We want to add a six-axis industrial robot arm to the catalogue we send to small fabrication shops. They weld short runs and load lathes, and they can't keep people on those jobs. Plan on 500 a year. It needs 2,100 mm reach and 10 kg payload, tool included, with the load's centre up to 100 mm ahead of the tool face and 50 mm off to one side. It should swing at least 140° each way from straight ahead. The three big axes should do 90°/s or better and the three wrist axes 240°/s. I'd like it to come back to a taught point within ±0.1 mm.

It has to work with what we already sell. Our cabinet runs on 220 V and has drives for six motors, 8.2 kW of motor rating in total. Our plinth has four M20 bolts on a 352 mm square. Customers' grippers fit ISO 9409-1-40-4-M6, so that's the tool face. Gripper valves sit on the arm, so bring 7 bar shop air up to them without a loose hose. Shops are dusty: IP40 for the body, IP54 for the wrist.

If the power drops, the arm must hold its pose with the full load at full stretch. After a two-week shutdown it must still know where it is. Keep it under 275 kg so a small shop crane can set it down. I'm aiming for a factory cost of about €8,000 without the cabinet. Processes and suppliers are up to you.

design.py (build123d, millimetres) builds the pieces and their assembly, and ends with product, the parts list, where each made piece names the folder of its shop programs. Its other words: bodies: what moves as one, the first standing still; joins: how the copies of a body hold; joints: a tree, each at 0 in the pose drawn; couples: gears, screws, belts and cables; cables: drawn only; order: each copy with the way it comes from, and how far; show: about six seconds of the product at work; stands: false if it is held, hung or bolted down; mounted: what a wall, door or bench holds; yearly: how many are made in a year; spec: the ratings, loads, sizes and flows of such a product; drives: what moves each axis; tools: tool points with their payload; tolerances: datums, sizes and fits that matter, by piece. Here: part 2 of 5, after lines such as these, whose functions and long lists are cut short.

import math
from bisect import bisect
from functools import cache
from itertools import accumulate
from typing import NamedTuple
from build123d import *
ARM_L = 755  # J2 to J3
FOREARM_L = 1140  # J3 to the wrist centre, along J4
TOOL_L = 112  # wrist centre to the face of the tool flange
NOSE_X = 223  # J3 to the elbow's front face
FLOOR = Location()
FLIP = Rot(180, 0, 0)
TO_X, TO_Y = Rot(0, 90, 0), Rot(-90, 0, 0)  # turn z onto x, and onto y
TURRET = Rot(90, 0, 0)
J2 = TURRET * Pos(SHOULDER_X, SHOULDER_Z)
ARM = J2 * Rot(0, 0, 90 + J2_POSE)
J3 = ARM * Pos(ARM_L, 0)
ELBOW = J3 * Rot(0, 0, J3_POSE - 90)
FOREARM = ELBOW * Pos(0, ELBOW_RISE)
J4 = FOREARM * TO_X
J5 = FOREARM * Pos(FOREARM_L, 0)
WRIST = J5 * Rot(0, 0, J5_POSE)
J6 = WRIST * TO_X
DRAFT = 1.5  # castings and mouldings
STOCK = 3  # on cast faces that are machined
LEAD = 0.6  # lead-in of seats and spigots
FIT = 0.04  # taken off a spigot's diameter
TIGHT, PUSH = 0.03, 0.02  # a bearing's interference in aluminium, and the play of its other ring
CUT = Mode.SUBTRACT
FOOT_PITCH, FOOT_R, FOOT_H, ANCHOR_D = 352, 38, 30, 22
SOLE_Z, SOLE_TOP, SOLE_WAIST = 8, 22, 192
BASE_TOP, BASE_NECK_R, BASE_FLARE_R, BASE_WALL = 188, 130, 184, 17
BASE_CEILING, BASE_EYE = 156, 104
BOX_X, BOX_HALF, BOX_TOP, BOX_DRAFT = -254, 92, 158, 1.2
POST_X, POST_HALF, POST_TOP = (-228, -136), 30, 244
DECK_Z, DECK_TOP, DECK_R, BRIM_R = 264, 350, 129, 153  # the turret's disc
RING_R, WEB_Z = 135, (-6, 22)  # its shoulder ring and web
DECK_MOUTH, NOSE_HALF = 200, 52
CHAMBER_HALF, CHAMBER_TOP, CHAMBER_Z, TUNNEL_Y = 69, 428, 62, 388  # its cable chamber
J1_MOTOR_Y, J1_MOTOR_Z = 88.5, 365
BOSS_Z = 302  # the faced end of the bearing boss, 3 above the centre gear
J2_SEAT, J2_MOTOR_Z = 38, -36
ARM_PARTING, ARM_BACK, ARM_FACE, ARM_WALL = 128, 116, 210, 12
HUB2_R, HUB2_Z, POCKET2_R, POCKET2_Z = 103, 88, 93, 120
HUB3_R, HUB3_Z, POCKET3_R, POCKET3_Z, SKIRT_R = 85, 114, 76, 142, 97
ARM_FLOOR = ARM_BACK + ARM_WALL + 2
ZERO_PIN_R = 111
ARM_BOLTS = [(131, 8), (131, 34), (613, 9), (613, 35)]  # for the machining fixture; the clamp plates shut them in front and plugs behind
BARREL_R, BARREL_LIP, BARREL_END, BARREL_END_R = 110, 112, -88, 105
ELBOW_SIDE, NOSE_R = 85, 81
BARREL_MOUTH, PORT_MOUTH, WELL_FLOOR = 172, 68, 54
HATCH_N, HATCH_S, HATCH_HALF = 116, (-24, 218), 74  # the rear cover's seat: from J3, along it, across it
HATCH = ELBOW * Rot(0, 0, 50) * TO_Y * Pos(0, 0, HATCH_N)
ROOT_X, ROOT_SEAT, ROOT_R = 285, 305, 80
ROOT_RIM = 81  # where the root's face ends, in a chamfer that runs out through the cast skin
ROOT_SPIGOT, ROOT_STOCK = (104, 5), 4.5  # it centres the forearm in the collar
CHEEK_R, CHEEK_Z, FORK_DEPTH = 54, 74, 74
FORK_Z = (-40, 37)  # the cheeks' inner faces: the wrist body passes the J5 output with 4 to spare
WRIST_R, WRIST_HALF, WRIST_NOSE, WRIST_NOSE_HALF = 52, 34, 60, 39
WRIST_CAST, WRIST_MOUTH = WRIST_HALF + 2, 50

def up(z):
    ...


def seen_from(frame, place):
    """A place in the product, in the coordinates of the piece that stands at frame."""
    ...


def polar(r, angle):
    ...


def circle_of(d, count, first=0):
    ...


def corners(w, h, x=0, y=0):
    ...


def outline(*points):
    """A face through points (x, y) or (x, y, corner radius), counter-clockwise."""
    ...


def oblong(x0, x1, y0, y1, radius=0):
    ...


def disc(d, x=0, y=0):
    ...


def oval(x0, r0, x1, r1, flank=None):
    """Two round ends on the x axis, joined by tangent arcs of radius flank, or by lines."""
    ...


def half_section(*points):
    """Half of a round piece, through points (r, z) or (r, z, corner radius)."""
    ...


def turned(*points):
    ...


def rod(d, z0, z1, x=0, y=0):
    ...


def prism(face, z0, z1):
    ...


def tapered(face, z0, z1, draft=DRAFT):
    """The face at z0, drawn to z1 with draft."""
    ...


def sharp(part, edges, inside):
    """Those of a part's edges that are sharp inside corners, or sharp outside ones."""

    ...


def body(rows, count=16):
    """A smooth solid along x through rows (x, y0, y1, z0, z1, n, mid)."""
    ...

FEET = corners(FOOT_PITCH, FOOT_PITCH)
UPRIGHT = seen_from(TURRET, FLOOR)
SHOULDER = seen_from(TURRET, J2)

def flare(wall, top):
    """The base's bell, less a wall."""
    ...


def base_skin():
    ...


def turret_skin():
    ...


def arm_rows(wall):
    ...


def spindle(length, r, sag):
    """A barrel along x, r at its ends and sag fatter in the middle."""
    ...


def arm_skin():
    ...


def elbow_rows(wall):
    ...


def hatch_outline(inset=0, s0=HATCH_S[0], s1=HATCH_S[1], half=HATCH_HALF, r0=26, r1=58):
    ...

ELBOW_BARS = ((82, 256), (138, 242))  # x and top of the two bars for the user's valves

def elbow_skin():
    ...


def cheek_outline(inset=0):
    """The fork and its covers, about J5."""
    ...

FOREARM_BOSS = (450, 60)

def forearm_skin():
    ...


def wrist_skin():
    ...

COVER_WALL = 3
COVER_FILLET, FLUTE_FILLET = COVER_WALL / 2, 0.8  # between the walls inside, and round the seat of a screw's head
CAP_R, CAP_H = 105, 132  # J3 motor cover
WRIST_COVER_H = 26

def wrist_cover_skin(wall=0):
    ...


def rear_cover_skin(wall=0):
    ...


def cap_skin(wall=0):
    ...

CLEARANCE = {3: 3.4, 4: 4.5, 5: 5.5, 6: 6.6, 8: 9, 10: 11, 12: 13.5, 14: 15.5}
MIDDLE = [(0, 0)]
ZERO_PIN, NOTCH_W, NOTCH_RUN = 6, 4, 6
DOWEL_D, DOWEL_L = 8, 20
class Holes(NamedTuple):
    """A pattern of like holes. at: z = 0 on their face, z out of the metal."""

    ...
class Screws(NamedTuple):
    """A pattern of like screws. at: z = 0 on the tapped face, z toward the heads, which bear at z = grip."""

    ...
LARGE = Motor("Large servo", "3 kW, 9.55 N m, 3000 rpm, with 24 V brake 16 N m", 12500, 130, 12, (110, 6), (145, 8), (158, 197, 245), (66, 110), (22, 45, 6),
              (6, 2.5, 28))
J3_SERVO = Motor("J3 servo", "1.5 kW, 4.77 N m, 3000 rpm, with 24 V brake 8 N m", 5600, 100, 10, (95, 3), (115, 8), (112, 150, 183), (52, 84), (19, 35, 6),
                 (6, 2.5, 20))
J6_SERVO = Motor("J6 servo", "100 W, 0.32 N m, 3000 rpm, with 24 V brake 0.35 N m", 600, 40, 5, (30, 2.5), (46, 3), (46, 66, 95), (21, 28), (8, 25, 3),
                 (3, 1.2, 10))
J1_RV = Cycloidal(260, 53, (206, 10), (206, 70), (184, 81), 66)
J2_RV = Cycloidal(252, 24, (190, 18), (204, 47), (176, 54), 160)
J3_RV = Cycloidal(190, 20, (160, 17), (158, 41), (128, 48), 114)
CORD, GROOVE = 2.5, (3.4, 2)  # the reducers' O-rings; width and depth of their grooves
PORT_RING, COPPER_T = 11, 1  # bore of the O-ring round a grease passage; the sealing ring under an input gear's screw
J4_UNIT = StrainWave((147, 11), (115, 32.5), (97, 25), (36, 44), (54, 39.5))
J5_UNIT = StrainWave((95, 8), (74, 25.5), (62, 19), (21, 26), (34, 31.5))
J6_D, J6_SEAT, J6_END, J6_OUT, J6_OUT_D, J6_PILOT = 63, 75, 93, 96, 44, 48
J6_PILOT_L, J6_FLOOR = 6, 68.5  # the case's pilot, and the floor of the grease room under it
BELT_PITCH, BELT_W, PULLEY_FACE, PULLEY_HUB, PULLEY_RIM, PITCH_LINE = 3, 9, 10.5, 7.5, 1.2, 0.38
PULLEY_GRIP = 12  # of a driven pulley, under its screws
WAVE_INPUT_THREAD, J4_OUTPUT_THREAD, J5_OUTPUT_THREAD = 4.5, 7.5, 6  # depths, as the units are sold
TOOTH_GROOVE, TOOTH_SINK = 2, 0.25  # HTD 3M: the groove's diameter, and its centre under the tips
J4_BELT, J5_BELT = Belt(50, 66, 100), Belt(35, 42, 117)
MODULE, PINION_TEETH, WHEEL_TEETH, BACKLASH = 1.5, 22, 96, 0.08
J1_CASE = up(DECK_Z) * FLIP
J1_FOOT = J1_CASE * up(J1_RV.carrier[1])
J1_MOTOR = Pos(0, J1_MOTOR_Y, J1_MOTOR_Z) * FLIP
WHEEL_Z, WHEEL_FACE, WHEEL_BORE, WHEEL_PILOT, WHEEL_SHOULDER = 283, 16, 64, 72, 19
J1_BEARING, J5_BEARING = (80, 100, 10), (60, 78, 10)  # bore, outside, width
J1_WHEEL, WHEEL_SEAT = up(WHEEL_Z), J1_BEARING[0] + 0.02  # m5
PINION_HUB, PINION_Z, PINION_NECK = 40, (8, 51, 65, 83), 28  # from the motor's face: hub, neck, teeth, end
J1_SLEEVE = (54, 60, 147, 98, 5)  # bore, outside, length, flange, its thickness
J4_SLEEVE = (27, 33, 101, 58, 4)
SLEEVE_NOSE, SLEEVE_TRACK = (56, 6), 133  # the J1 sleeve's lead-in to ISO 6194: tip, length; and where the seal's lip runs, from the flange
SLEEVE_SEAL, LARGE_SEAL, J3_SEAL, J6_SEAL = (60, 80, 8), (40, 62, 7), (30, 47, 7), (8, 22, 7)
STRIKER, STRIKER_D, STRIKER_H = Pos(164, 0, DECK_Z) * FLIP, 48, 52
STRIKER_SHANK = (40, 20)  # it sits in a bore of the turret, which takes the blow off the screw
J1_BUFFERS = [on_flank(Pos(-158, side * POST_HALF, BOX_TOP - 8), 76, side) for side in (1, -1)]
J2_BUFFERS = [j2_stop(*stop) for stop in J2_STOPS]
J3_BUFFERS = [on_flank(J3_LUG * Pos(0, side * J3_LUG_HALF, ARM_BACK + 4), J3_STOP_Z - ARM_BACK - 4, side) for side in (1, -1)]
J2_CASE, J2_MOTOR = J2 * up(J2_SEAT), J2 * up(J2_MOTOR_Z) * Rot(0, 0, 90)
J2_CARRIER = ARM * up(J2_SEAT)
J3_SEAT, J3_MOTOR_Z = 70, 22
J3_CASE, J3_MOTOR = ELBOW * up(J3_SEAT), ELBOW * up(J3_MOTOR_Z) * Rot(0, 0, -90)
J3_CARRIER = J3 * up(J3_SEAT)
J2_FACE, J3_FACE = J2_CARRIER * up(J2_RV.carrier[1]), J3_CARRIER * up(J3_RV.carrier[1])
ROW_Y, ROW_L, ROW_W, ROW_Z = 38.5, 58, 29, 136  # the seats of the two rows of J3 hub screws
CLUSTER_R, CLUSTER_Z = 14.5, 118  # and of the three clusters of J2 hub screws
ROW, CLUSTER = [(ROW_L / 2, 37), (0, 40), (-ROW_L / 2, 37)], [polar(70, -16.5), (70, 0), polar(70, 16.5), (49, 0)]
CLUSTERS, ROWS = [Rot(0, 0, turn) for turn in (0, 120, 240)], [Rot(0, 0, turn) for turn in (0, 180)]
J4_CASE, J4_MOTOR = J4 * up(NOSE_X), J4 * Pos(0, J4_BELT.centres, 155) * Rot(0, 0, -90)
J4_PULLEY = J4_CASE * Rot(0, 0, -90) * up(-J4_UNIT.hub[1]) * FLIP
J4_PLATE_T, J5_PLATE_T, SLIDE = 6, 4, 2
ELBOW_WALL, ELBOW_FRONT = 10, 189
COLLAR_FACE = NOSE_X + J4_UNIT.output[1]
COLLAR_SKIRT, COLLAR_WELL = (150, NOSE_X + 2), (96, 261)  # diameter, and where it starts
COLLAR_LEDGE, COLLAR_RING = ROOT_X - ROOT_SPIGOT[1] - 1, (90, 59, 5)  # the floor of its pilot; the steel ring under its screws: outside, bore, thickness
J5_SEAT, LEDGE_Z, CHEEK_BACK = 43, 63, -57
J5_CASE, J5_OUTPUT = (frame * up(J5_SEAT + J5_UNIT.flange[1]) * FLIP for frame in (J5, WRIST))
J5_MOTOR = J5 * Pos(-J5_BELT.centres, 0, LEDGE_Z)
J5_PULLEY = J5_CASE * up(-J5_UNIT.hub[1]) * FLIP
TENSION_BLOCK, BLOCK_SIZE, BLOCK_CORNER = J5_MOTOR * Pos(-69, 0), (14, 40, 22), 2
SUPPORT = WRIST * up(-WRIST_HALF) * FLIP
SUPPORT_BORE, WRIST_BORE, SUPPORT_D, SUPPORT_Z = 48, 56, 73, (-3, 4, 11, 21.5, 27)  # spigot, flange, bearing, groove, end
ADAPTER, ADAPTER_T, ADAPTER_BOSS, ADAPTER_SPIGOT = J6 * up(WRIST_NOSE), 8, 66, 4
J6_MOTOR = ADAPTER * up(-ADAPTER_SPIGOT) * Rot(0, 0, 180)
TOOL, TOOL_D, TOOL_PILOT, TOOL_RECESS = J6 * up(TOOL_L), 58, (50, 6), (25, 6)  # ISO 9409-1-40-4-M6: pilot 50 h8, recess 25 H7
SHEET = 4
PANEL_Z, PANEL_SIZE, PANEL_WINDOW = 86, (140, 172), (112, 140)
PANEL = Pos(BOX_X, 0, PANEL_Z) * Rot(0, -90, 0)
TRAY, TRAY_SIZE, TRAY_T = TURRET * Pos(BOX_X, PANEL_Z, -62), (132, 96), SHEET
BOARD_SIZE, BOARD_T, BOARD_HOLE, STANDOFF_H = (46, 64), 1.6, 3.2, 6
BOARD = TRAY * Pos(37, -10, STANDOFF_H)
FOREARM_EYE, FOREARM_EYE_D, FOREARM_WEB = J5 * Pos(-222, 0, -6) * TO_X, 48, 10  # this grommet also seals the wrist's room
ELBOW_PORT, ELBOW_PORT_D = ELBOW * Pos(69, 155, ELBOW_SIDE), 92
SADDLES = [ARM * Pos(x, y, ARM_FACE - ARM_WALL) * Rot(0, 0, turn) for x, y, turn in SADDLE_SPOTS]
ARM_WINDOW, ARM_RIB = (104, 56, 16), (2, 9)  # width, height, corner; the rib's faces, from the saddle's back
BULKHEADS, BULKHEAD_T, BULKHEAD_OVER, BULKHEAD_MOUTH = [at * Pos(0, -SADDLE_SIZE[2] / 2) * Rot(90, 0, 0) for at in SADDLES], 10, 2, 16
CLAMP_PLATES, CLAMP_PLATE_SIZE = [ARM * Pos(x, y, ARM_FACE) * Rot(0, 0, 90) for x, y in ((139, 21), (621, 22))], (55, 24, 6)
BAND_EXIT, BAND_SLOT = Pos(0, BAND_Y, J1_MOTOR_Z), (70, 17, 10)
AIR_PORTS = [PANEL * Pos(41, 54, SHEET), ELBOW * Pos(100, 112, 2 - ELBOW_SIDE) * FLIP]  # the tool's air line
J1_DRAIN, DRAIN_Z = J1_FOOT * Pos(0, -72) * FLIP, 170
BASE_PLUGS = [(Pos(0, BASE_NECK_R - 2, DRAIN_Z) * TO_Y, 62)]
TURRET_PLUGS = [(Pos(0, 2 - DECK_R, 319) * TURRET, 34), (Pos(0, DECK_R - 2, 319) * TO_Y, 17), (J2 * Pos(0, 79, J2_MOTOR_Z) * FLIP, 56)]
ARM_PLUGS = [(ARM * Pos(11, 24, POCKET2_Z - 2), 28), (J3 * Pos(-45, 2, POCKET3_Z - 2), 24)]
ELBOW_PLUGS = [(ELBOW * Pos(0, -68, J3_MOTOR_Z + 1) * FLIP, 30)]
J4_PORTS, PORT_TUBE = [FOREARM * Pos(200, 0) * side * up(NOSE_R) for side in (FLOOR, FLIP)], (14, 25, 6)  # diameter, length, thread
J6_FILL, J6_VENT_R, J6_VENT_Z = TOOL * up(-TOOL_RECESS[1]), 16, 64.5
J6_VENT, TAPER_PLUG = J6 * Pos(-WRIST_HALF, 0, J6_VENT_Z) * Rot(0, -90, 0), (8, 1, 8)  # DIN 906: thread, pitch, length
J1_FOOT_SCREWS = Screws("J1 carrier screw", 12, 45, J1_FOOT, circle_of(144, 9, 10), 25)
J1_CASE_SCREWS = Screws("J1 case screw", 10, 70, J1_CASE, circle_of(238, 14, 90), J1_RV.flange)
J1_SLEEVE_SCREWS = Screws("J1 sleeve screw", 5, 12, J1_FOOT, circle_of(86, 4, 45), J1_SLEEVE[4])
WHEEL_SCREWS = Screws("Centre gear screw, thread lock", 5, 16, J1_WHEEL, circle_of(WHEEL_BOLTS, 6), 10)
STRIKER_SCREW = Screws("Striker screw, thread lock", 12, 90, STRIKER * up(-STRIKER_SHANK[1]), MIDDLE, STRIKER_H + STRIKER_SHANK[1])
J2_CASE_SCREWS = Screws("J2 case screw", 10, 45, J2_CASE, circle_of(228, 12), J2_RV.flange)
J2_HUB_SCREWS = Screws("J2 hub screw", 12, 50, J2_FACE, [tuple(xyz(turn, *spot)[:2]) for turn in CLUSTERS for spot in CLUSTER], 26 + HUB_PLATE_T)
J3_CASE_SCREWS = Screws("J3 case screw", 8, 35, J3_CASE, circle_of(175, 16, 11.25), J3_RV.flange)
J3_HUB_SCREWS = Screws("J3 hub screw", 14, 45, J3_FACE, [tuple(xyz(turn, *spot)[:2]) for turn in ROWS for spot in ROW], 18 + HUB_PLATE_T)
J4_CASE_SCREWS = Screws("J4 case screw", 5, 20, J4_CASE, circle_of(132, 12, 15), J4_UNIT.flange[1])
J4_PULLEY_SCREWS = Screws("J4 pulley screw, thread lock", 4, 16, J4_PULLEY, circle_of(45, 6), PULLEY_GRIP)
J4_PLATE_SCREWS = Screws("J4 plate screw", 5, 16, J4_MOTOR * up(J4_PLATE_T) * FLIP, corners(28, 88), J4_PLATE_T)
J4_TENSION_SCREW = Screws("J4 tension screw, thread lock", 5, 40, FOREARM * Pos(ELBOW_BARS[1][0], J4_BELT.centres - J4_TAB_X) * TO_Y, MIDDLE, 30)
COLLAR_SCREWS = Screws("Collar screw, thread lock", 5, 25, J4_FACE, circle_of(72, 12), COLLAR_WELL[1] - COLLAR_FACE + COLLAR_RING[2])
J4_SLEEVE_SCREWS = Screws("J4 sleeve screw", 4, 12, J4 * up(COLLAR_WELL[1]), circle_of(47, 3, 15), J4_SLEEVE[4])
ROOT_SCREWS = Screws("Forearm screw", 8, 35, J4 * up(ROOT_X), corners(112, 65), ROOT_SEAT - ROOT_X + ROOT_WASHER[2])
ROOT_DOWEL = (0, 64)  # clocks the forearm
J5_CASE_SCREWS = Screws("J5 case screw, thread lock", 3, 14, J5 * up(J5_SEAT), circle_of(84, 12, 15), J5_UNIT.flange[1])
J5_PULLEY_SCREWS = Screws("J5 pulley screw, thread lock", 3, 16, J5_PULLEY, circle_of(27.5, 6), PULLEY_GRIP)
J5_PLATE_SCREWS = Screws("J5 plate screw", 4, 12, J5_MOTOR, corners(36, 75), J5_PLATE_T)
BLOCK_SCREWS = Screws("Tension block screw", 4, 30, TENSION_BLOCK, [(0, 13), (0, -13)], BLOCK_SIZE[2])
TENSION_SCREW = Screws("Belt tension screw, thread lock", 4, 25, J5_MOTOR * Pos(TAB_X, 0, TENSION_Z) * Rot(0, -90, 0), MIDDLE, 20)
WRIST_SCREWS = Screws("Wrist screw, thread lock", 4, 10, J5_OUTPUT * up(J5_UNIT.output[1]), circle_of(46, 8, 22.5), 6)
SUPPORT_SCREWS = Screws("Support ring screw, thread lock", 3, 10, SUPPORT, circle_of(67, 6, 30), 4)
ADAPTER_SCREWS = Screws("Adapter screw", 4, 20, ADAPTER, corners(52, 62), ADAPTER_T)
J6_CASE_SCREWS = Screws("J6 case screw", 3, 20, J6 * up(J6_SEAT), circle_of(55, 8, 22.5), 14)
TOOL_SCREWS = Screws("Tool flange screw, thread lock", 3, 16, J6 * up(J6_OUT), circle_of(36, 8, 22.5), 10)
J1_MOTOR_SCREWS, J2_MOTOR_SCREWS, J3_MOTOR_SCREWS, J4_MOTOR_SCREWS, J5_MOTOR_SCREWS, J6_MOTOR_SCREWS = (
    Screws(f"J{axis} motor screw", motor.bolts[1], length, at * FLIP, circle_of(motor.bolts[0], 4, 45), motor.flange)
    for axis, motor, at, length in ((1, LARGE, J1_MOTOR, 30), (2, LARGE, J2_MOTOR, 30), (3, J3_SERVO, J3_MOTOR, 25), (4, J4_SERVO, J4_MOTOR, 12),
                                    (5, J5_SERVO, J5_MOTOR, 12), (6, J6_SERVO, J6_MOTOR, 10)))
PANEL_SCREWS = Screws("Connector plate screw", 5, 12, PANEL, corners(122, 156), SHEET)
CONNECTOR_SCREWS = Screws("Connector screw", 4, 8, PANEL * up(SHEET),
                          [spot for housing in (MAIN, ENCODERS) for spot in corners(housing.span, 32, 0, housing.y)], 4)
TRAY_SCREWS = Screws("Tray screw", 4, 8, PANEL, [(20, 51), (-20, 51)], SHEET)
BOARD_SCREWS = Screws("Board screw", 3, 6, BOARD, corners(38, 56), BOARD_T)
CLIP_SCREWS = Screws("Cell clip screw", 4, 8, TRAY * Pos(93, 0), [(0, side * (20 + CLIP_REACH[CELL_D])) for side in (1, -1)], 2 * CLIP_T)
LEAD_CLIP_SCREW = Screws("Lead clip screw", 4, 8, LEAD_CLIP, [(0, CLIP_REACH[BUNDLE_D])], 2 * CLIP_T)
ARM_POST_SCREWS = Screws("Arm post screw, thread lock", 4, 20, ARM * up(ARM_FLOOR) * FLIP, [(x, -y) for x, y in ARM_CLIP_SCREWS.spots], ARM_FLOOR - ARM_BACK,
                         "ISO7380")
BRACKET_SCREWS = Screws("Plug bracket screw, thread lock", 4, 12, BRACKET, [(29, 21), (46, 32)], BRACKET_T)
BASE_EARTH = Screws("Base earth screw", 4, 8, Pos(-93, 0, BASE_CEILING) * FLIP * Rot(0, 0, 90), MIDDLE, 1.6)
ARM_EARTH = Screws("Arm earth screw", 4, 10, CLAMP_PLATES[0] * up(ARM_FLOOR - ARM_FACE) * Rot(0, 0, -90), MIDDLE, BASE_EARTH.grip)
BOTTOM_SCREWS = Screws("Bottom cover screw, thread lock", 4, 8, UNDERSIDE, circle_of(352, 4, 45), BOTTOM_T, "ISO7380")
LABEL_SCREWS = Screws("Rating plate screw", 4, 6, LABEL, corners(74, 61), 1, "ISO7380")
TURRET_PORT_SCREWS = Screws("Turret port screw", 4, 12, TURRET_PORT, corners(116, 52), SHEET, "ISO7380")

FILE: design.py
ELBOW_PORT_SCREWS = Screws("Elbow port screw", 4, 12, ELBOW_PORT, circle_of(80, 4), SHEET, "ISO7380")
LOWER_SADDLE_SCREWS, UPPER_SADDLE_SCREWS = (Screws(f"{end} saddle screw", 6, 25, at, [(39, 0), (-39, 0)], ARM_WALL, "ISO7380")
                                            for end, at in zip(("Lower", "Upper"), SADDLES))
LOWER_CLAMP_SCREWS, UPPER_CLAMP_SCREWS = (Screws(f"{end} plate screw", 6, 16, at, circle_of(CLAMP_PLATE_SIZE[0], 2), CLAMP_PLATE_SIZE[2], "ISO7380",
                                                 "blackened steel") for end, at in zip(("Lower", "Upper"), CLAMP_PLATES))
CAP, COVER_SEAT = ELBOW * up(BARREL_END) * FLIP, 3.5
GASKET_T, GASKET_GAP, GASKET_STOP = 3, 2, 8  # the wrist's foam gaskets: free, squeezed, and the covers' bosses that set it
CHEEKS = [J5 * up(CHEEK_Z), J5 * FLIP * up(CHEEK_Z)]
WRIST_COVERS = [at * up(GASKET_GAP) for at in CHEEKS]
CAP_SCREWS = Screws("J3 cover screw", 4, 12, CAP, circle_of(192, 4, 45), COVER_SEAT)
HATCH_SCREWS = Screws("Rear cover screw", 4, 12, HATCH, [*corners(106, 130, 64), (209, 0)], COVER_SEAT)
BELT_COVER_SCREWS, CABLE_COVER_SCREWS = (Screws(f"{side} cover screw", 4, 12, at, [(x, s * y) for x, y in ((-212, 40), (-130, 51), (-34, 51)) for s in (1, -1)],
                                                COVER_SEAT + GASKET_GAP) for side, at in zip(("Belt", "Cable"), CHEEKS))


def seat(frame, place, d, depth, above=0):
    return Holes("seat", seen_from(frame, place), MIDDLE, d, depth, above)


def sink(frame, place, d, depth, above=0):
    return Holes("sink", seen_from(frame, place), MIDDLE, d, depth, above)


def buffer_holes(frame, places):
    return [Holes("tap", seen_from(frame, at), MIDDLE, 6, 12, 0.5, fitting=True) for at in places]


def plug_holes(frame, plugs):
    return [hole for at, depth in plugs for hole in (
        sink(frame, at * up(5), 18, 5), Holes("drill", seen_from(frame, at), MIDDLE, 9, depth, fitting=True),
        Holes("tap", seen_from(frame, at), MIDDLE, 10, 10, fine=1, fitting=True))]


def taper_thread(frame, at, depth):
    return Holes("tap", seen_from(frame, at), MIDDLE, TAPER_PLUG[0], depth, fine=TAPER_PLUG[1], fitting=True)


def j4_port(at):
    """A port of the J4 reducer: the tube's seat, its thread, and the way in to the teeth."""
    d, length, size = PORT_TUBE
    face = seen_from(J4_CASE, at * up(-length))
    return [sink(J4_CASE, at, d + 1, length), Holes("tap", face, MIDDLE, size, 8), Holes("drill", face, MIDDLE, 3, 35)]


def air_thread(frame, at):
    return Holes("tap", seen_from(frame, at), MIDDLE, 10, 13, fine=1, fitting=True)


def zero_hole(frame, place, depth):
    return Holes("ream", seen_from(frame, place), MIDDLE, ZERO_PIN, depth)


def zero_notch(frame, place, depth):
    return Holes("notch", seen_from(frame, place), MIDDLE, NOTCH_W, depth, 1)


def dowel_hole(frame, place, tight=True):
    """Tight in the casting. The reducer's hole has play, as its spigot does the centring."""
    if tight:
        return Holes("ream", seen_from(frame, place), MIDDLE, DOWEL_D - 0.02, DOWEL_L / 2)
    return Holes("drill", seen_from(frame, place * FLIP), MIDDLE, DOWEL_D + 0.5, DOWEL_L / 2 + 2)


# Each axis is brought to its zero by a pin through two reamed holes (J1 to J3) or a key laid in two notches (J4 to J6). That settles the motor's turn,
J1_ZERO, J2_ZERO = (-145, 0), (107, 92)
# Dowels clock the three carriers, so that their grease passages meet those of the castings, and the cases of J2 and J4; z out of the casting.
HUB_DOWELS = [J1_FOOT * Pos(polar(72, 150)) * FLIP, J2_FACE * Pos(-62, 0) * FLIP, J3_FACE * Pos(45, 0) * FLIP, J2_CASE * Pos(polar(114, -45)),
              J4_CASE * Pos(0, 66)]
LIP_HOLES, SKIRT_HOLE = [polar(102, 127), polar(102, 170)], polar(91, -121)  # in the barrel's lip and the arm's skirt, for a transport brace
BASE_PINS, BASE_PIN_D = corners(364, 232), 8  # for the machining fixture
BRIM_PINS, BRIM_PIN_D = corners(180, 214), CLEARANCE[6]  # for the machining fixture
BRIM_DATUM = (110, 88)  # with the J1 zero hole, it carries the J1 axis over to the motor's side
FIXTURE_PLUGS = [ARM * Pos(*spot, ARM_BACK) * FLIP for spot in ARM_BOLTS]
# Where a grease passage crosses a joint face, z out of the piece that holds the ring.
PORT_RINGS = [*(at * up(seen_from(at, face).position.Z) * FLIP for (at, _), face in zip(ARM_PLUGS, (J2_FACE, J3_FACE))), J6 * up(J6_OUT) * FLIP,
              J1_DRAIN]
# The drilled, tapped and bored holes of each piece.
HOLES = {
    "Base": [
        seat(FLOOR, up(BASE_TOP), J1_RV.carrier[0], 5), J1_FOOT_SCREWS.sunk(FLOOR, 3), J1_FOOT_SCREWS.clear(FLOOR),
        Holes("sink", up(FOOT_H + 2), FEET, 40, 2), Holes("drill", FLIP, FEET, ANCHOR_D, FOOT_H + 3),
        Holes("drill", FLIP, BASE_PINS, BASE_PIN_D, SOLE_TOP + 1), PANEL_SCREWS.tapped(FLOOR), LABEL_SCREWS.tapped(FLOOR), *buffer_holes(FLOOR, J1_BUFFERS),
        BOTTOM_SCREWS.tapped(FLOOR), BASE_EARTH.tapped(FLOOR)._replace(fitting=True), dowel_hole(FLOOR, HUB_DOWELS[0]),
        zero_hole(FLOOR, Pos(*J1_ZERO, POST_TOP), 10), sink(FLOOR, J1_DRAIN, PORT_RING + 2 * CORD, GROOVE[1]),
        Holes("drill", J1_DRAIN, MIDDLE, 8, J1_DRAIN.position.Z - DRAIN_Z), *plug_holes(FLOOR, BASE_PLUGS)],
    "Turret": [
        seat(TURRET, J1_CASE, J1_RV.spigot[0], 11), sink(TURRET, up(BOSS_Z - STOCK - 1) * FLIP, 130, STOCK + 1),
        seat(TURRET, up(BOSS_Z) * FLIP, J1_BEARING[1] + PUSH, 10.5), sink(TURRET, up(312.5) * FLIP, 93, 1.5),
        seat(TURRET, up(314) * FLIP, *SLEEVE_SEAL[1:]), seat(TURRET, STRIKER, *STRIKER_SHANK),
        seat(TURRET, J1_MOTOR * FLIP, LARGE.pilot[0], 7), seat(TURRET, J1_MOTOR * up(7) * FLIP, LARGE_SEAL[1], 13),
        sink(TURRET, J1_MOTOR * up(20) * FLIP, PINION_HUB + 4, 71),
        seat(TURRET, J2_CASE, J2_RV.spigot[0], 20), seat(TURRET, J2_CASE * up(-20), *LARGE_SEAL[1:]), sink(TURRET, J2_CASE * up(-27), 50, 19),
        seat(TURRET, J2_MOTOR * FLIP, LARGE.pilot[0], 7),
        J1_CASE_SCREWS.tapped(TURRET), STRIKER_SCREW.tapped(TURRET)._replace(fitting=True), J1_MOTOR_SCREWS.tapped(TURRET), J2_CASE_SCREWS.tapped(TURRET),
        J2_MOTOR_SCREWS.tapped(TURRET), TURRET_PORT_SCREWS.tapped(TURRET)._replace(fitting=True),
        Holes("drill", seen_from(TURRET, J1_CASE), BRIM_PINS, BRIM_PIN_D, 28), dowel_hole(TURRET, HUB_DOWELS[3]),
        *(Holes("tap", Rot(0, turn, 0) * Pos(0, 280, 152), circle_of(144, 2), 10, 16, fitting=True) for turn in (0, 180)),
        *(zero_hole(TURRET, Pos(*spot, DECK_Z) * FLIP, 25) for spot in (J1_ZERO, BRIM_DATUM)),
        zero_hole(TURRET, J2 * Rot(0, 0, 90) * Pos(*J2_ZERO, WEB_Z[1]), 30),
        LEAD_CLIP_SCREW.tapped(TURRET), *buffer_holes(TURRET, J2_BUFFERS), *plug_holes(TURRET, TURRET_PLUGS)],
    "Upper arm": [
        seat(ARM, ARM * up(HUB2_Z) * FLIP, J2_RV.carrier[0], 4), seat(ARM, J3 * up(HUB3_Z) * FLIP, J3_RV.carrier[0], 4),
        J2_HUB_SCREWS.clear(ARM), J3_HUB_SCREWS.clear(ARM), *(dowel_hole(ARM, at) for at in HUB_DOWELS[1:3]),
        zero_hole(ARM, ARM * Pos(*J2_ZERO, ARM_BACK) * FLIP, 8), zero_hole(ARM, J3 * Pos(0, -ZERO_PIN_R, ARM_PARTING + 2), 17), ARM_POST_SCREWS.clear(ARM),
        LOWER_SADDLE_SCREWS.clear(ARM), UPPER_SADDLE_SCREWS.clear(ARM),
        Holes("drill", seen_from(ARM, J3 * Pos(*SKIRT_HOLE, HUB3_Z) * FLIP), MIDDLE, CLEARANCE[4], 19, fitting=True),
        *(screws.tapped(ARM, ARM_WALL + 3) for screws in (LOWER_CLAMP_SCREWS, UPPER_CLAMP_SCREWS)),
        Holes("drill", up(ARM_FACE), ARM_BOLTS, 7, ARM_FACE - ARM_BACK + 1), *buffer_holes(ARM, J3_BUFFERS), *plug_holes(ARM, ARM_PLUGS),
        *(sink(ARM, at, PORT_RING + 2 * CORD, GROOVE[1]) for at in PORT_RINGS[:2]), *(taper_thread(ARM, at, ARM_FLOOR - ARM_BACK + 2) for at in FIXTURE_PLUGS),
        Holes("drill", seen_from(ARM, CLAMP_PLATES[0]), MIDDLE, 10, ARM_WALL + 2, fitting=True), ARM_EARTH.tapped(ARM, ARM_WALL + 4)._replace(fitting=True)],
    "Elbow housing": [
        sink(ELBOW, ELBOW * up(BARREL_LIP), J3_RV.d + 4, BARREL_LIP - J3_SEAT), seat(ELBOW, J3_CASE, J3_RV.spigot[0], 19),
        seat(ELBOW, J3_CASE * up(-19), *J3_SEAL[1:]),
        sink(ELBOW, J3_MOTOR * up(-STOCK) * FLIP, 138, STOCK), seat(ELBOW, J3_MOTOR * FLIP, J3_SERVO.pilot[0], 4),
        sink(ELBOW, J3_MOTOR * up(4) * FLIP, 38, WELL_FLOOR - J3_MOTOR_Z - 3), seat(ELBOW, J4_CASE, J4_UNIT.case[0], 35),
        Holes("sink", seen_from(ELBOW, J4_PLATE_SCREWS.at * up(STOCK)), J4_PLATE_SCREWS.spots, 22, STOCK),
        zero_hole(ELBOW, ELBOW * Pos(ZERO_PIN_R, 0, BARREL_LIP), 12), zero_notch(ELBOW, J4_CASE * Pos(ROOT_R - 0.5, 0), 6),
        Holes("tap", up(BARREL_LIP), LIP_HOLES, 5, 10, fitting=True), BRACKET_SCREWS.tapped(ELBOW)._replace(fitting=True),
        J4_TENSION_SCREW.sunk(ELBOW, 6), J4_TENSION_SCREW.clear(ELBOW),
        *(screws.tapped(ELBOW) for screws in (J3_CASE_SCREWS, J3_MOTOR_SCREWS, CAP_SCREWS, J4_CASE_SCREWS, J4_PLATE_SCREWS, HATCH_SCREWS)),
        ELBOW_PORT_SCREWS.tapped(ELBOW, ELBOW_WALL + 3),
        *(Holes("tap", Pos(x, top) * TO_Y, [(0, 32), (0, -32)], 6, 10, 1) for x, top in ELBOW_BARS), *plug_holes(ELBOW, ELBOW_PLUGS),
        *(sink(ELBOW, at * up(5), 18, 6) for at in J4_PORTS), dowel_hole(ELBOW, HUB_DOWELS[4]),
        *(Holes("drill", seen_from(ELBOW, at), MIDDLE, PORT_TUBE[0] + 1, PORT_TUBE[1], fitting=True) for at in J4_PORTS),
        sink(ELBOW, AIR_PORTS[1] * up(3), 18, 3), air_thread(ELBOW, AIR_PORTS[1])],
    "Forearm": [
        sink(FOREARM, J5 * up(CHEEK_Z), J5_UNIT.flange[0] + 2, CHEEK_Z - J5_SEAT), seat(FOREARM, J5 * up(J5_SEAT), J5_UNIT.case[0], 7),
        sink(FOREARM, J5 * up(FORK_Z[0]), J5_UNIT.case[0], FORK_Z[0] - CHEEK_BACK + 1),  # bored in line with that seat
        seat(FOREARM, J5 * up(CHEEK_BACK) * FLIP, J5_BEARING[1] - TIGHT, -CHEEK_BACK - WRIST_HALF - SUPPORT_Z[2]),
        zero_notch(FOREARM, J5 * Pos(0, CHEEK_R + 3, FORK_Z[0] - 4) * TO_Y * Rot(0, 0, -90), 4),
        *(screws.tapped(FOREARM) for screws in (J5_CASE_SCREWS, J5_PLATE_SCREWS, BLOCK_SCREWS, BELT_COVER_SCREWS, CABLE_COVER_SCREWS)),
        Holes("drill", seen_from(FOREARM, ROOT_SCREWS.at * FLIP), ROOT_SCREWS.spots, CLEARANCE[ROOT_SCREWS.d], ROOT_SEAT - ROOT_X + 1),
        dowel_hole(FOREARM, ROOT_SCREWS.at * Pos(ROOT_DOWEL), False)._replace(d=DOWEL_D + 0.2), Holes("tap", Pos(*FOREARM_BOSS) * TO_Y, MIDDLE, 6, 10)],
    "Wrist body": [
        seat(WRIST, WRIST * up(WRIST_HALF), J5_UNIT.output[0], 2), seat(WRIST, SUPPORT, WRIST_BORE, 7),
        sink(WRIST, WRIST_SCREWS.at * up(WRIST_SCREWS.grip + 2), 55, 2), seat(WRIST, ADAPTER, WRIST_BORE, 30),
        Holes("drill", seen_from(WRIST, WRIST_SCREWS.at * FLIP), WRIST_SCREWS.spots, CLEARANCE[WRIST_SCREWS.d], 9), SUPPORT_SCREWS.tapped(WRIST),
        ADAPTER_SCREWS.tapped(WRIST), zero_notch(WRIST, SUPPORT * Rot(0, 0, -90) * Pos(WRIST_R - 1, 0), 5)],
    "Centre gear": [WHEEL_SCREWS.sunk(J1_WHEEL, WHEEL_FACE - WHEEL_SCREWS.grip), WHEEL_SCREWS.clear(J1_WHEEL)],
    "J1 cable sleeve": [J1_SLEEVE_SCREWS.clear(J1_FOOT)],
    "J4 cable sleeve": [J4_SLEEVE_SCREWS.clear(J4_SLEEVE_SCREWS.at)],
    "J4 collar": [COLLAR_SCREWS.clear(J4), J4_SLEEVE_SCREWS.tapped(J4), ROOT_SCREWS.tapped(J4), dowel_hole(J4, ROOT_SCREWS.at * Pos(ROOT_DOWEL)),
                  zero_notch(J4, J4 * Pos(ROOT_R - 0.5, 0, COLLAR_SKIRT[1]) * FLIP, 6)],
    "J4 driven pulley": [J4_PULLEY_SCREWS.clear(J4_PULLEY)],
    "J5 driven pulley": [J5_PULLEY_SCREWS.clear(J5_PULLEY)],
    "J4 motor plate": [J4_MOTOR_SCREWS.tapped(J4_MOTOR, J4_PLATE_T + 2), J4_TENSION_SCREW.tapped(J4_MOTOR)],
    "J5 motor plate": [J5_MOTOR_SCREWS.tapped(J5_MOTOR), TENSION_SCREW.tapped(J5_MOTOR)],
    "Tension block": [BLOCK_SCREWS.clear(TENSION_BLOCK), TENSION_SCREW.clear(TENSION_BLOCK)._replace(depth=BLOCK_SIZE[0] + 1)],
    "J5 support ring": [SUPPORT_SCREWS.clear(SUPPORT)],
    "J6 adapter": [
        seat(ADAPTER, J6 * up(J6_SEAT), J6_PILOT, J6_SEAT - J6_FLOOR), seat(ADAPTER, J6 * up(J6_FLOOR), *J6_SEAL[1:]), Holes("drill", up(1.5), MIDDLE, 12, 7),
        seat(ADAPTER, J6_MOTOR * FLIP, J6_SERVO.pilot[0], 3), zero_notch(ADAPTER, ADAPTER * Rot(0, 0, 90) * Pos(WRIST_NOSE_HALF - 1, 0, ADAPTER_T), 4),
        ADAPTER_SCREWS.clear(ADAPTER), J6_CASE_SCREWS.tapped(ADAPTER), J6_MOTOR_SCREWS.tapped(ADAPTER),
        Holes("drill", seen_from(ADAPTER, J6 * Pos(-J6_VENT_R, 0, J6_FLOOR)), MIDDLE, 3, J6_FLOOR - J6_VENT_Z, fitting=True),
        *(Holes(kind, seen_from(ADAPTER, J6_VENT), MIDDLE, d, depth, fitting=True)
          for kind, d, depth in (("drill", 3.3, WRIST_HALF - J6_VENT_R), ("tap", 4, 7)))],
    "Tool flange": [  # ISO 9409-1-40-4-M6
        TOOL_SCREWS.sunk(TOOL, 6), TOOL_SCREWS.clear(TOOL), Holes("tap", FLOOR, circle_of(40, 4, 45), 6, 10), Holes("ream", FLOOR, [(0, 20)], 6, 7),
        zero_notch(TOOL, TOOL * Rot(0, 0, 90) * Pos(TOOL_D / 2 + 0.5, 0, -TOOL_PILOT[1]), 5), taper_thread(TOOL, J6_FILL, 10)],
    "Connector plate": [CONNECTOR_SCREWS.tapped(PANEL), air_thread(PANEL, AIR_PORTS[0])],
    "Battery tray": [TRAY_SCREWS.tapped(TRAY), CLIP_SCREWS.tapped(TRAY),
                     Holes("tap", seen_from(TRAY, BOARD * up(-STANDOFF_H)), BOARD_SCREWS.spots, 3, TRAY_T + 2)],
    "Conduit saddle": [LOWER_SADDLE_SCREWS.tapped(SADDLES[0])],
    "J1 reducer case": [J1_CASE_SCREWS.clear(J1_CASE)],
    "J1 reducer carrier": [J1_FOOT_SCREWS.tapped(J1_CASE), J1_SLEEVE_SCREWS.tapped(J1_CASE), dowel_hole(J1_CASE, HUB_DOWELS[0], False),
                           Holes("drill", seen_from(J1_CASE, J1_DRAIN * FLIP), MIDDLE, 8, 25),  # the drain, from under the discs
                           Holes("drill", seen_from(J1_CASE, J1_DRAIN * up(22) * TO_Y), MIDDLE, 6, 36)],
    "J1 reducer input": [WHEEL_SCREWS.tapped(J1_WHEEL)],
    "J2 reducer case": [J2_CASE_SCREWS.clear(J2_CASE), dowel_hole(J2_CASE, HUB_DOWELS[3], False)._replace(depth=J2_RV.flange + 1)],
    "J2 reducer carrier": [J2_HUB_SCREWS.tapped(J2_CARRIER), Holes("drill", seen_from(J2_CARRIER, ARM_PLUGS[0][0]), MIDDLE, 8, 100),
                           dowel_hole(J2_CARRIER, HUB_DOWELS[1], False)],
    "J3 reducer case": [J3_CASE_SCREWS.clear(J3_CASE)],
    "J3 reducer carrier": [J3_HUB_SCREWS.tapped(J3_CARRIER), Holes("drill", seen_from(J3_CARRIER, ARM_PLUGS[1][0]), MIDDLE, 8, 90),
                           dowel_hole(J3_CARRIER, HUB_DOWELS[2], False)],
    "J4 reducer case": [J4_CASE_SCREWS.clear(J4_CASE), dowel_hole(J4_CASE, HUB_DOWELS[4], False), *(holes for at in J4_PORTS for holes in j4_port(at))],
    "J4 reducer output": [COLLAR_SCREWS.tapped(J4_CASE, J4_OUTPUT_THREAD)],
    "J4 reducer input": [J4_PULLEY_SCREWS.tapped(J4_CASE, WAVE_INPUT_THREAD)],
    "J5 reducer case": [J5_CASE_SCREWS.clear(J5_CASE)],
    "J5 reducer output": [WRIST_SCREWS.tapped(J5_OUTPUT, J5_OUTPUT_THREAD)],
    "J5 reducer input": [J5_PULLEY_SCREWS.tapped(J5_CASE, WAVE_INPUT_THREAD)],
    "J6 reducer case": [J6_CASE_SCREWS.sunk(J6, J6_END - J6_SEAT - J6_CASE_SCREWS.grip), J6_CASE_SCREWS.clear(J6)],
    "J6 reducer output": [TOOL_SCREWS.tapped(J6)],
}


def drill(name):
    """Cuts a piece's holes out of the part that is being built."""
    for holes in HOLES[name]:
        add(holes.solids(), mode=CUT, clean=False)


# ---------------------------------------------------------------- castings


def base_room():
    with BuildPart() as room:
        add(flare(BASE_WALL, BASE_CEILING))
        fillet(room.edges().sort_by(Axis.Z)[-1], 10)
        add(rod(BASE_EYE, BASE_CEILING, BASE_TOP + STOCK))
        box = prism(oblong(BOX_X + 14, -60, 14 - BOX_HALF, BOX_HALF - 14), SOLE_TOP + 2, BOX_TOP - 14)
        post = tapered(oblong(POST_X[0] + 15, POST_X[1] - 15, -13, 13), BOX_TOP - 24, POST_TOP - 10)
        add([hollow.fillet(6, hollow.edges()) for hollow in (box, post)])
        add(PANEL * prism(centred(PANEL_WINDOW, 4), -20, 8))
    return room.part


def make_base():
    with BuildPart() as base:
        add(base_skin())
        add(base_room(), mode=CUT)
        add(prism(oblong(BOX_X, 300, -300, 300), 0, 300), mode=Mode.INTERSECT)  # feet and rear face
        add(rod(2 * BASE_NECK_R + 4, BASE_TOP, BASE_TOP + 10), mode=CUT)
        drill("Base")
    return base.part


PAD_EDGE, TUNNEL = -23, oblong(-47, 47, TUNNEL_Y - 30, TUNNEL_Y + 30, 10)
TUNNEL_WALL = 10  # shuts the cable chamber toward the J1 motor


def band_slot(over=0, longer=0):
    r, half = BAND_SLOT[1] / 2 + over, (BAND_SLOT[0] - BAND_SLOT[1]) / 2 + longer
    return oval(-half, r, half, r)

def turret_room():
    """The gear chamber and the way of the cables, upright."""
    with BuildPart() as room:
        revolve(half_section((0, DECK_Z - 8), (DECK_MOUTH / 2, DECK_Z - 8), (99, 276), (96, 327, 8), (63, 327, 8), (61, BOSS_Z - STOCK), (46, BOSS_Z - STOCK),
                             (45, 311), (32, 311), (32, 338), (0, 338)))
        roof, back = J1_MOTOR_Z - BAND_SLOT[2], -WEB_Z[0] - TUNNEL_WALL
        lean = Plane.YZ * prism(outline((-45, 330), (30, 330), (30, roof), (back + 5, roof), (back, J1_MOTOR_Z), (-45, J1_MOTOR_Z)), -40, 40)
        add(rod(64, 332, TUNNEL_Y, 0, -8) & lean)
        add(TURRET * tapered(TUNNEL, CHAMBER_Z, -back))
        add(BAND_EXIT * prism(band_slot(), -30, 0))
        add(prism(oblong(-BAND_SLOT[0] / 2 - 7, BAND_SLOT[0] / 2 + 7, -WEB_Z[0], 3 - PAD_EDGE), J1_MOTOR_Z, J1_MOTOR_Z + 8))
    return UPRIGHT * room.part


def make_turret():
    with BuildPart() as turret:
        add(turret_skin())
        add(turret_room(), mode=CUT)
        add(prism(oblong(-200, 220, 200, DECK_Z), -200, 200), mode=CUT)
        add(prism(oblong(-75, 75, J1_MOTOR_Z, J1_MOTOR_Z + 10), -170, PAD_EDGE), mode=CUT)
        add(SHOULDER * rod(J2_RV.d + 4, J2_SEAT, J2_SEAT + 20), mode=CUT)
        add(SHOULDER * rod(190, J2_MOTOR_Z - 10, J2_MOTOR_Z), mode=CUT)
        drill("Turret")
    return turret.part


def arm_pockets(top=ARM_FACE):
    grow = (top - ARM_FACE) / 30
    return [Pos(x, 0) * turned((0, floor), (r - (ARM_FACE - floor) / 30, floor, 3), (r + grow, top), (0, top))
            for x, r, floor in ((0, POCKET2_R, POCKET2_Z), (ARM_L, POCKET3_R, POCKET3_Z))]


def arm_window(over=0):
    width, height, corner = ARM_WINDOW
    return centred((width + 2 * over, height + 2 * over), corner + over, 0, -height / 2)


def arm_room():
    with BuildPart() as room:
        add(body(arm_rows(ARM_WALL)))
        add(prism(oblong(22, ARM_L - 18, -200, 200), ARM_FLOOR, ARM_FACE - ARM_WALL), mode=Mode.INTERSECT)
        add(rod(2 * HUB3_R, ARM_BACK, POCKET3_Z, ARM_L), mode=CUT)
        add(Pos(388, 29, ARM_FACE + 61 - ARM_WALL) * spindle(470, 60, 7), mode=CUT)  # behind the long hollow
        for at in BULKHEADS:
            add(seen_from(ARM, at) * prism(centred((220, 160), 0), *ARM_RIB), mode=CUT)
            add(seen_from(ARM, at) * prism(arm_window(), *ARM_RIB))
    return room.part


def cluster_outline(r):
    return Face(outline(*CLUSTER).outer_wire().offset_2d(r))


def row_outline(r):
    return Pos(0, ROW_Y) * oval(-ROW_L / 2, r, ROW_L / 2, r)


def make_upper_arm():
    with BuildPart() as arm:
        add(arm_skin())
        add(arm_pockets(ARM_FACE + 3), mode=CUT)
        add(arm_room(), mode=CUT)
        add([rod(2 * HUB2_R + 4, HUB2_Z - 10, HUB2_Z), rod(2 * SKIRT_R + 2, HUB3_Z - 10, HUB3_Z, ARM_L)], mode=CUT)
        add([turn * prism(cluster_outline(CLUSTER_R), CLUSTER_Z, ARM_FLOOR) for turn in CLUSTERS], mode=CUT)
        add([Pos(ARM_L, 0) * turn * prism(row_outline(ROW_W / 2), ROW_Z, ROW_Z + 10) for turn in ROWS], mode=CUT)
        drill("Upper arm")
    return arm.part


def elbow_room():
    with BuildPart() as room:
        add(body(elbow_rows(ELBOW_WALL), 14))
        add(Rot(0, 0, 50) * prism(oblong(HATCH_S[0] + 12, 400, -300, HATCH_N - 17), ELBOW_WALL - ELBOW_SIDE, ELBOW_SIDE - ELBOW_WALL), mode=Mode.INTERSECT)
        add(prism(oblong(-200, ELBOW_FRONT, 0, 300), -100, 100), mode=Mode.INTERSECT)
        add(seen_from(ELBOW, HATCH) * prism(hatch_outline(18), -30, 6))
        add(rod(2 * BARREL_R - 8, J3_MOTOR_Z - STOCK, BARREL_LIP), mode=CUT)  # wall that carries the J3 drive
        revolve(half_section((0, BARREL_END - STOCK), (BARREL_MOUTH / 2, BARREL_END - STOCK), (BARREL_MOUTH / 2, -73), (91, -63), (94, J3_MOTOR_Z - STOCK),
                             (0, J3_MOTOR_Z - STOCK)))
        add([seen_from(ELBOW, J4_PLATE_SCREWS.at) * rod(19, -40, STOCK, *spot) for spot in J4_PLATE_SCREWS.spots], mode=CUT)  # pillars of the J4 motor plate
        add(seen_from(ELBOW, ELBOW_PORT) * rod(PORT_MOUTH, -20, 0))
    return room.part


def elbow_well():
    """The cast recess for the J3 reducer."""
    return turned((0, WELL_FLOOR), (76, WELL_FLOOR, 4), (77, J3_SEAT + STOCK), (92.5, J3_SEAT + STOCK, 4), (94, BARREL_LIP + 1), (0, BARREL_LIP + 1))


def make_elbow_housing():
    with BuildPart() as elbow:
        add(elbow_skin())
        add(elbow_well(), mode=CUT)
        add(elbow_room(), mode=CUT)
        add(prism(oblong(-200, NOSE_X, -200, 300), BARREL_END, 200), mode=Mode.INTERSECT)
        add(seen_from(ELBOW, HATCH) * prism(hatch_outline(-3), 0, 10), mode=CUT)
        drill("Elbow housing")
    return elbow.part


WINDOW = (-54, 35, -32, 32)  # round the J5 motor
RECESS_X, RECESS_HALF = -175, 44
# x, half height, half width, fullness
BORE_ROWS = [(270, 45, 45, 2), (330, 43, 43, 2), (385, 40, 40, 2), (520, 37, 34, 2), (650, 36, 32, 2), (770, 38, 35, 2.2), (860, 43, 43, 2.8),
             (930, 45, 46, 3.6), (1050, 46, 46, 4)]


def forearm_room():
    with BuildPart() as room:
        add(body([(x, -h, h, -w, w, n, 0) for x, h, w, n in BORE_ROWS]))
        with Locations((FOREARM_L, 0)):
            add(Pos(-J5_BELT.centres, 0) * prism(oblong(*WINDOW, 6), CHEEK_BACK, LEDGE_Z + STOCK))
            add(prism(oval(RECESS_X, RECESS_HALF - STOCK, 0, RECESS_HALF - STOCK), LEDGE_Z + STOCK, CHEEK_Z + STOCK))
            add(prism(oval(RECESS_X, RECESS_HALF, 0, RECESS_HALF), -CHEEK_Z - STOCK, CHEEK_BACK))
            add(rod(68, CHEEK_BACK, LEDGE_Z + STOCK))
            add(rod(80, J5_SEAT + STOCK, LEDGE_Z + STOCK))
        add(seen_from(FOREARM, FOREARM_EYE) * prism((disc(4 * ROOT_R) - disc(FOREARM_EYE_D)).face(), -FOREARM_WEB, 0), mode=CUT)
    return room.part


def fork_gap():
    far, near = FORK_Z
    return Pos(FOREARM_L, 0) * TO_Y * prism(outline((-FORK_DEPTH, -near, 4), (90, -near), (90, -far), (-FORK_DEPTH, -far, 4)), -90, 90)


ROOT_SLOT = (18, 12, 47)  # seats of the root screws: run, width, floor


def make_forearm():
    with BuildPart() as forearm:
        add(forearm_skin())
        add(forearm_room(), mode=CUT)
        add(fork_gap(), mode=CUT)
        add(TO_X * turned(*PROFILES["Forearm"]), mode=Mode.INTERSECT)
        for side in (1, -1):
            add(prism(oblong(FOREARM_L - 300, 1300, -100, 100), side * CHEEK_Z, side * 90), mode=CUT)
            with BuildSketch(Plane.XY.offset(side * ROOT_SLOT[2])):
                with Locations([(ROOT_SEAT + ROOT_SLOT[1] / 2, y) for _, y in ROOT_SCREWS.spots[1:3]]):
                    SlotCenterToCenter(*ROOT_SLOT[:2], rotation=90)
            extrude(amount=side * 40, mode=CUT)
        add(Pos(FOREARM_L, 0) * prism(oval(RECESS_X, RECESS_HALF, 0, RECESS_HALF), LEDGE_Z, CHEEK_Z), mode=CUT)
        drill("Forearm")
    return forearm.part


def wrist_room():
    with BuildPart() as room:
        revolve(half_section((0, -WRIST_CAST), (WRIST_MOUTH / 2, -WRIST_CAST), (WRIST_MOUTH / 2, -28), (45.5, -28, 2), (45.5, 24, 2), (0, 24)))
        add(TO_X * rod(46, 20, WRIST_NOSE + STOCK))
    return room.part


def make_wrist_body():
    with BuildPart() as wrist:
        add(wrist_skin())
        add(wrist_room(), mode=CUT)
        add(prism(oblong(-60, WRIST_NOSE, -60, 60), -WRIST_HALF, WRIST_HALF), mode=Mode.INTERSECT)
        drill("Wrist body")
    return wrist.part


# ---------------------------------------------------------------- moulded covers


def flutes(screws, rim, height, wall=0):
    """The pocket of each screw, open to the side; with a wall, what it takes from the room inside."""
    pockets = []
    for spot in screws.spots:
        out = rim.outer_wire().closest_points(Vertex(*spot, 0))[0] - Vector(spot)
        place = Pos(spot) * Rot(0, 0, round(math.degrees(math.atan2(out.Y, out.X))))
        r = 4.5 + wall + height * math.tan(math.radians(DRAFT))
        pocket = tapered(oval(0, r, 30, r), height, -4 if wall else COVER_SEAT)
        pockets.append(place * (pocket if wall else pocket.fillet(FLUTE_FILLET, pocket.edges().group_by(Axis.Z)[0])))
    return pockets


def cover_forms(name):
    """The outside of a cover, the room inside it, the bosses that stand through its gasket, and its screw holes."""
    skin, screws, rim, height = {"Wrist cover": (wrist_cover_skin, BELT_COVER_SCREWS, cheek_outline(), WRIST_COVER_H + 2),
                                 "Elbow rear cover": (rear_cover_skin, HATCH_SCREWS, hatch_outline(), 70),
                                 "J3 motor cover": (cap_skin, CAP_SCREWS, disc(2 * CAP_R), CAP_H + 2)}[name]
    outside = skin().cut(*flutes(screws, rim, height)).solid()
    if screws is CAP_SCREWS:  # the lips of its long flutes are rounded too, which keeps the wall even
        outside = outside.fillet(COVER_WALL, sharp(outside, outside.edges().filter_by_position(Axis.Z, 1, height), inside=False))
    room = skin(COVER_WALL).cut(*flutes(screws, rim, height, COVER_WALL - 0.5)).solid()
    room = room.fillet(COVER_FILLET, sharp(room, room.edges().filter_by_position(Axis.Z, 0, height), inside=False))
    stops = [rod(GASKET_STOP, -GASKET_GAP, 0, *spot) for spot in screws.spots if screws is BELT_COVER_SCREWS]
    return outside, room, stops, [rod(5, -GASKET_GAP - 1, COVER_SEAT, *spot) for spot in screws.spots]


def make_cover(name):
    outside, room, stops, holes = cover_forms(name)
    with BuildPart() as cover:
        add([outside, *stops])
        add(room, mode=CUT)
        add(holes, mode=CUT)
    return cover.part


def make_wrist_cover():
    return make_cover("Wrist cover")


def make_elbow_rear_cover():
    return make_cover("Elbow rear cover")


def make_j3_motor_cover():
    return make_cover("J3 motor cover")


# ---------------------------------------------------------------- turned and milled pieces


def broken(*points):
    """Points (r, z) round a half section; a third number chamfers that corner."""
    out = []
    for before, point, after in zip(points[-1:] + points[:-1], points, points[1:] + points[:1]):
        here = Vector(point[:2])
        cuts = [here + (Vector(other[:2]) - here).normalized() * point[2] for other in (before, after)] if len(point) > 2 else [here]
        out += [(round(p.X, 3), round(p.Y, 3)) for p in cuts]
    return out


def tip_r(teeth):
    return MODULE * (teeth + 2) / 2


def tooth_gaps(teeth, z0, z1):
    """What the hob takes from a blank: involute flanks of 20 degrees, a tooth on +x."""
    pitch_r = MODULE * teeth / 2
    base_r, root_r = pitch_r * math.cos(math.radians(20)), pitch_r - 1.25 * MODULE

    def flank(r, side):
        rolled = [math.tan(a) - a for a in (math.acos(min(base_r / r, 1)), math.radians(20))]
        return polar(r, side * math.degrees((math.pi * MODULE / 2 + BACKLASH) / (2 * pitch_r) + rolled[0] - rolled[1]))

    low, high = max(base_r, root_r + 0.2), tip_r(teeth) + 0.2
    edges = [Edge.make_three_point_arc(flank(low, side), flank(pitch_r, side), flank(high, side)) for side in (1, -1)]
    edges += Wire.make_polygon([flank(low, 1), flank(root_r, 0.8), flank(root_r, -0.8), flank(low, -1)], close=False).edges()
    gap = prism(Face(Wire([*edges, Edge.make_line(flank(high, 1), flank(high, -1))])), z0, z1)
    return [Rot(0, 0, 360 * (k + 0.5) / teeth) * gap for k in range(teeth)]


def keyway(motor, z0, z1):
    return prism(oblong(0, motor.shaft[0] / 2 + motor.key[1] + 0.3, -motor.key[0] / 2, motor.key[0] / 2), z0, z1)


def sleeve_profile(bore, d, length, flange, thick, nose=None):
    r = (d - FIT) / 2
    tip = [(bore / 2, -length, 0.5), (nose[0] / 2, -length), (r, nose[1] - length)] if nose else [(bore / 2, -length, 1), (r, -length, 1)]
    return broken(*tip, (r, 0), (flange / 2, 0), (flange / 2, thick, 0.5), (bore / 2, thick, 1.5))


def pulley_profile(belt, unit):
    bore, pilot, tips = unit.shaft[0] / 2, unit.hub[0] / 2, round(belt.radii[1] - PITCH_LINE, 2)
    hub = math.floor(tips - 2)
    return broken((bore, 0), (pilot, 0), (pilot, -3, LEAD), (round(tips + 2.5), -3), (round(tips + 2.5), 0), (tips, 0), (tips, PULLEY_FACE), (hub, PULLEY_FACE),
                  (hub, PULLEY_GRIP), (bore, PULLEY_GRIP))


PROFILES = {
    "Centre gear": broken((WHEEL_BORE / 2, 4), (WHEEL_PILOT / 2, 4), (WHEEL_PILOT / 2, 0, LEAD), (tip_r(WHEEL_TEETH), 0), (tip_r(WHEEL_TEETH), WHEEL_FACE),
                          (43, WHEEL_FACE, 1), (43, WHEEL_SHOULDER),
                          (WHEEL_SEAT / 2, WHEEL_SHOULDER), (WHEEL_SEAT / 2, WHEEL_SHOULDER + J1_BEARING[2], LEAD),
                          (WHEEL_BORE / 2, WHEEL_SHOULDER + J1_BEARING[2])),
    "J1 pinion": broken((3.3, LARGE.shaft[1]), (LARGE.shaft[0] / 2, LARGE.shaft[1]), (LARGE.shaft[0] / 2, PINION_Z[0], LEAD),
                        (PINION_HUB / 2, PINION_Z[0], LEAD), (PINION_HUB / 2, PINION_Z[1], 1.5),
                        (PINION_NECK / 2, PINION_Z[1]), (PINION_NECK / 2, PINION_Z[2]), (tip_r(PINION_TEETH), PINION_Z[2]), (tip_r(PINION_TEETH), PINION_Z[3]),
                        (3.3, PINION_Z[3])),
    "J1 cable sleeve": sleeve_profile(*J1_SLEEVE, SLEEVE_NOSE),
    "J4 cable sleeve": sleeve_profile(*J4_SLEEVE),
    "Stop striker": broken((6.5, -STRIKER_SHANK[1]), ((STRIKER_SHANK[0] - FIT) / 2, -STRIKER_SHANK[1], 1), ((STRIKER_SHANK[0] - FIT) / 2, 10),
                           (STRIKER_D / 2, 10), (STRIKER_D / 2, STRIKER_H, 2), (6.5, STRIKER_H)),
    "J4 collar": broken((J4_SLEEVE[1] / 2 + 0.1, COLLAR_FACE), (J4_UNIT.output[0] / 2, COLLAR_FACE), (J4_UNIT.output[0] / 2, COLLAR_FACE - 2, LEAD),
                        (COLLAR_SKIRT[0] / 2, COLLAR_FACE - 2), (COLLAR_SKIRT[0] / 2, COLLAR_SKIRT[1], LEAD), (ROOT_R, COLLAR_SKIRT[1], 1),
                        (ROOT_R, ROOT_X, 1), (ROOT_SPIGOT[0] / 2, ROOT_X, LEAD), (ROOT_SPIGOT[0] / 2, COLLAR_LEDGE), (COLLAR_WELL[0] / 2, COLLAR_LEDGE),
                        (COLLAR_WELL[0] / 2, COLLAR_WELL[1]), (J4_SLEEVE[1] / 2 + 0.1, COLLAR_WELL[1], LEAD)),
    "Forearm": broken((0, ROOT_X - ROOT_SPIGOT[1]), ((ROOT_SPIGOT[0] - FIT) / 2, ROOT_X - ROOT_SPIGOT[1], LEAD), ((ROOT_SPIGOT[0] - FIT) / 2, ROOT_X),
                      (ROOT_RIM, ROOT_X), (2 * ROOT_RIM, ROOT_X + ROOT_RIM), (2 * ROOT_RIM, 1300), (0, 1300)),  # what the lathe leaves of the casting
    "J4 driven pulley": pulley_profile(J4_BELT, J4_UNIT),
    "J5 driven pulley": pulley_profile(J5_BELT, J5_UNIT),
    "J5 support ring": broken((SUPPORT_BORE / 2, SUPPORT_Z[0], 1), ((WRIST_BORE - FIT) / 2, SUPPORT_Z[0], LEAD), ((WRIST_BORE - FIT) / 2, 0),
                              (SUPPORT_D / 2, 0), (SUPPORT_D / 2, SUPPORT_Z[1]),
                              ((J5_BEARING[0] - PUSH) / 2, SUPPORT_Z[1]), ((J5_BEARING[0] - PUSH) / 2, SUPPORT_Z[4], 1),
                              (SUPPORT_BORE / 2, SUPPORT_Z[4], 2)),
    "Tool flange": broken((0, J6_OUT + GROOVE[1] - TOOL_L), (PORT_RING / 2 + CORD, J6_OUT + GROOVE[1] - TOOL_L), (PORT_RING / 2 + CORD, J6_OUT - TOOL_L),
                          (J6_OUT_D / 2, J6_OUT - TOOL_L), (J6_OUT_D / 2, J6_END + 1 - TOOL_L, LEAD), (TOOL_D / 2, J6_END + 1 - TOOL_L, 0.5),
                          (TOOL_D / 2, -TOOL_PILOT[1], 1), ((TOOL_PILOT[0] - FIT) / 2, -TOOL_PILOT[1]), ((TOOL_PILOT[0] - FIT) / 2, 0, LEAD),
                          (TOOL_RECESS[0] / 2, 0, LEAD), (TOOL_RECESS[0] / 2, -TOOL_RECESS[1]), (0, -TOOL_RECESS[1])),
}
CIRCLIP_GROOVE = (57, 2.15)  # DIN 471, 60 x 2
KEYWAY_END, KEYWAY_RELIEF = 41, 29


def make_turned(name):
    with BuildPart() as piece:
        revolve(half_section(*PROFILES[name]))
        if name in HOLES:
            drill(name)
    return piece.part


# The flanks of both gears stay as hobbed and hardened, where a gear shop would grind them
def make_centre_gear():
    with BuildPart() as gear:
        revolve(half_section(*PROFILES["Centre gear"]))
        drill("Centre gear")
        add(tooth_gaps(WHEEL_TEETH, -1, WHEEL_FACE + 1), mode=CUT)
    return gear.part


def make_j1_pinion():
    with BuildPart() as pinion:
        revolve(half_section(*PROFILES["J1 pinion"]))
        add(rod(KEYWAY_RELIEF, KEYWAY_END, LARGE.shaft[1]), mode=CUT)
        add(keyway(LARGE, PINION_Z[0], KEYWAY_END), mode=CUT)
        add(tooth_gaps(PINION_TEETH, PINION_Z[2] - 1, PINION_Z[3] + 1), mode=CUT)
    return pinion.part


def make_j1_cable_sleeve():
    return make_turned("J1 cable sleeve")


def make_j4_cable_sleeve():
    return make_turned("J4 cable sleeve")


def make_stop_striker():
    return make_turned("Stop striker")


def make_j4_collar():
    return make_turned("J4 collar")


def make_tool_flange():
    return make_turned("Tool flange")


def make_driven_pulley(name, belt):
    with BuildPart() as pulley:
        revolve(half_section(*PROFILES[name]))
        with BuildSketch():
            for x, y in belt.grooves:
                SlotCenterPoint((1.05 * x, 1.05 * y), (x, y), TOOTH_GROOVE)
        extrude(amount=PULLEY_FACE, mode=CUT)
        drill(name)
    return pulley.part


def make_j4_driven_pulley():
    return make_driven_pulley("J4 driven pulley", J4_BELT)
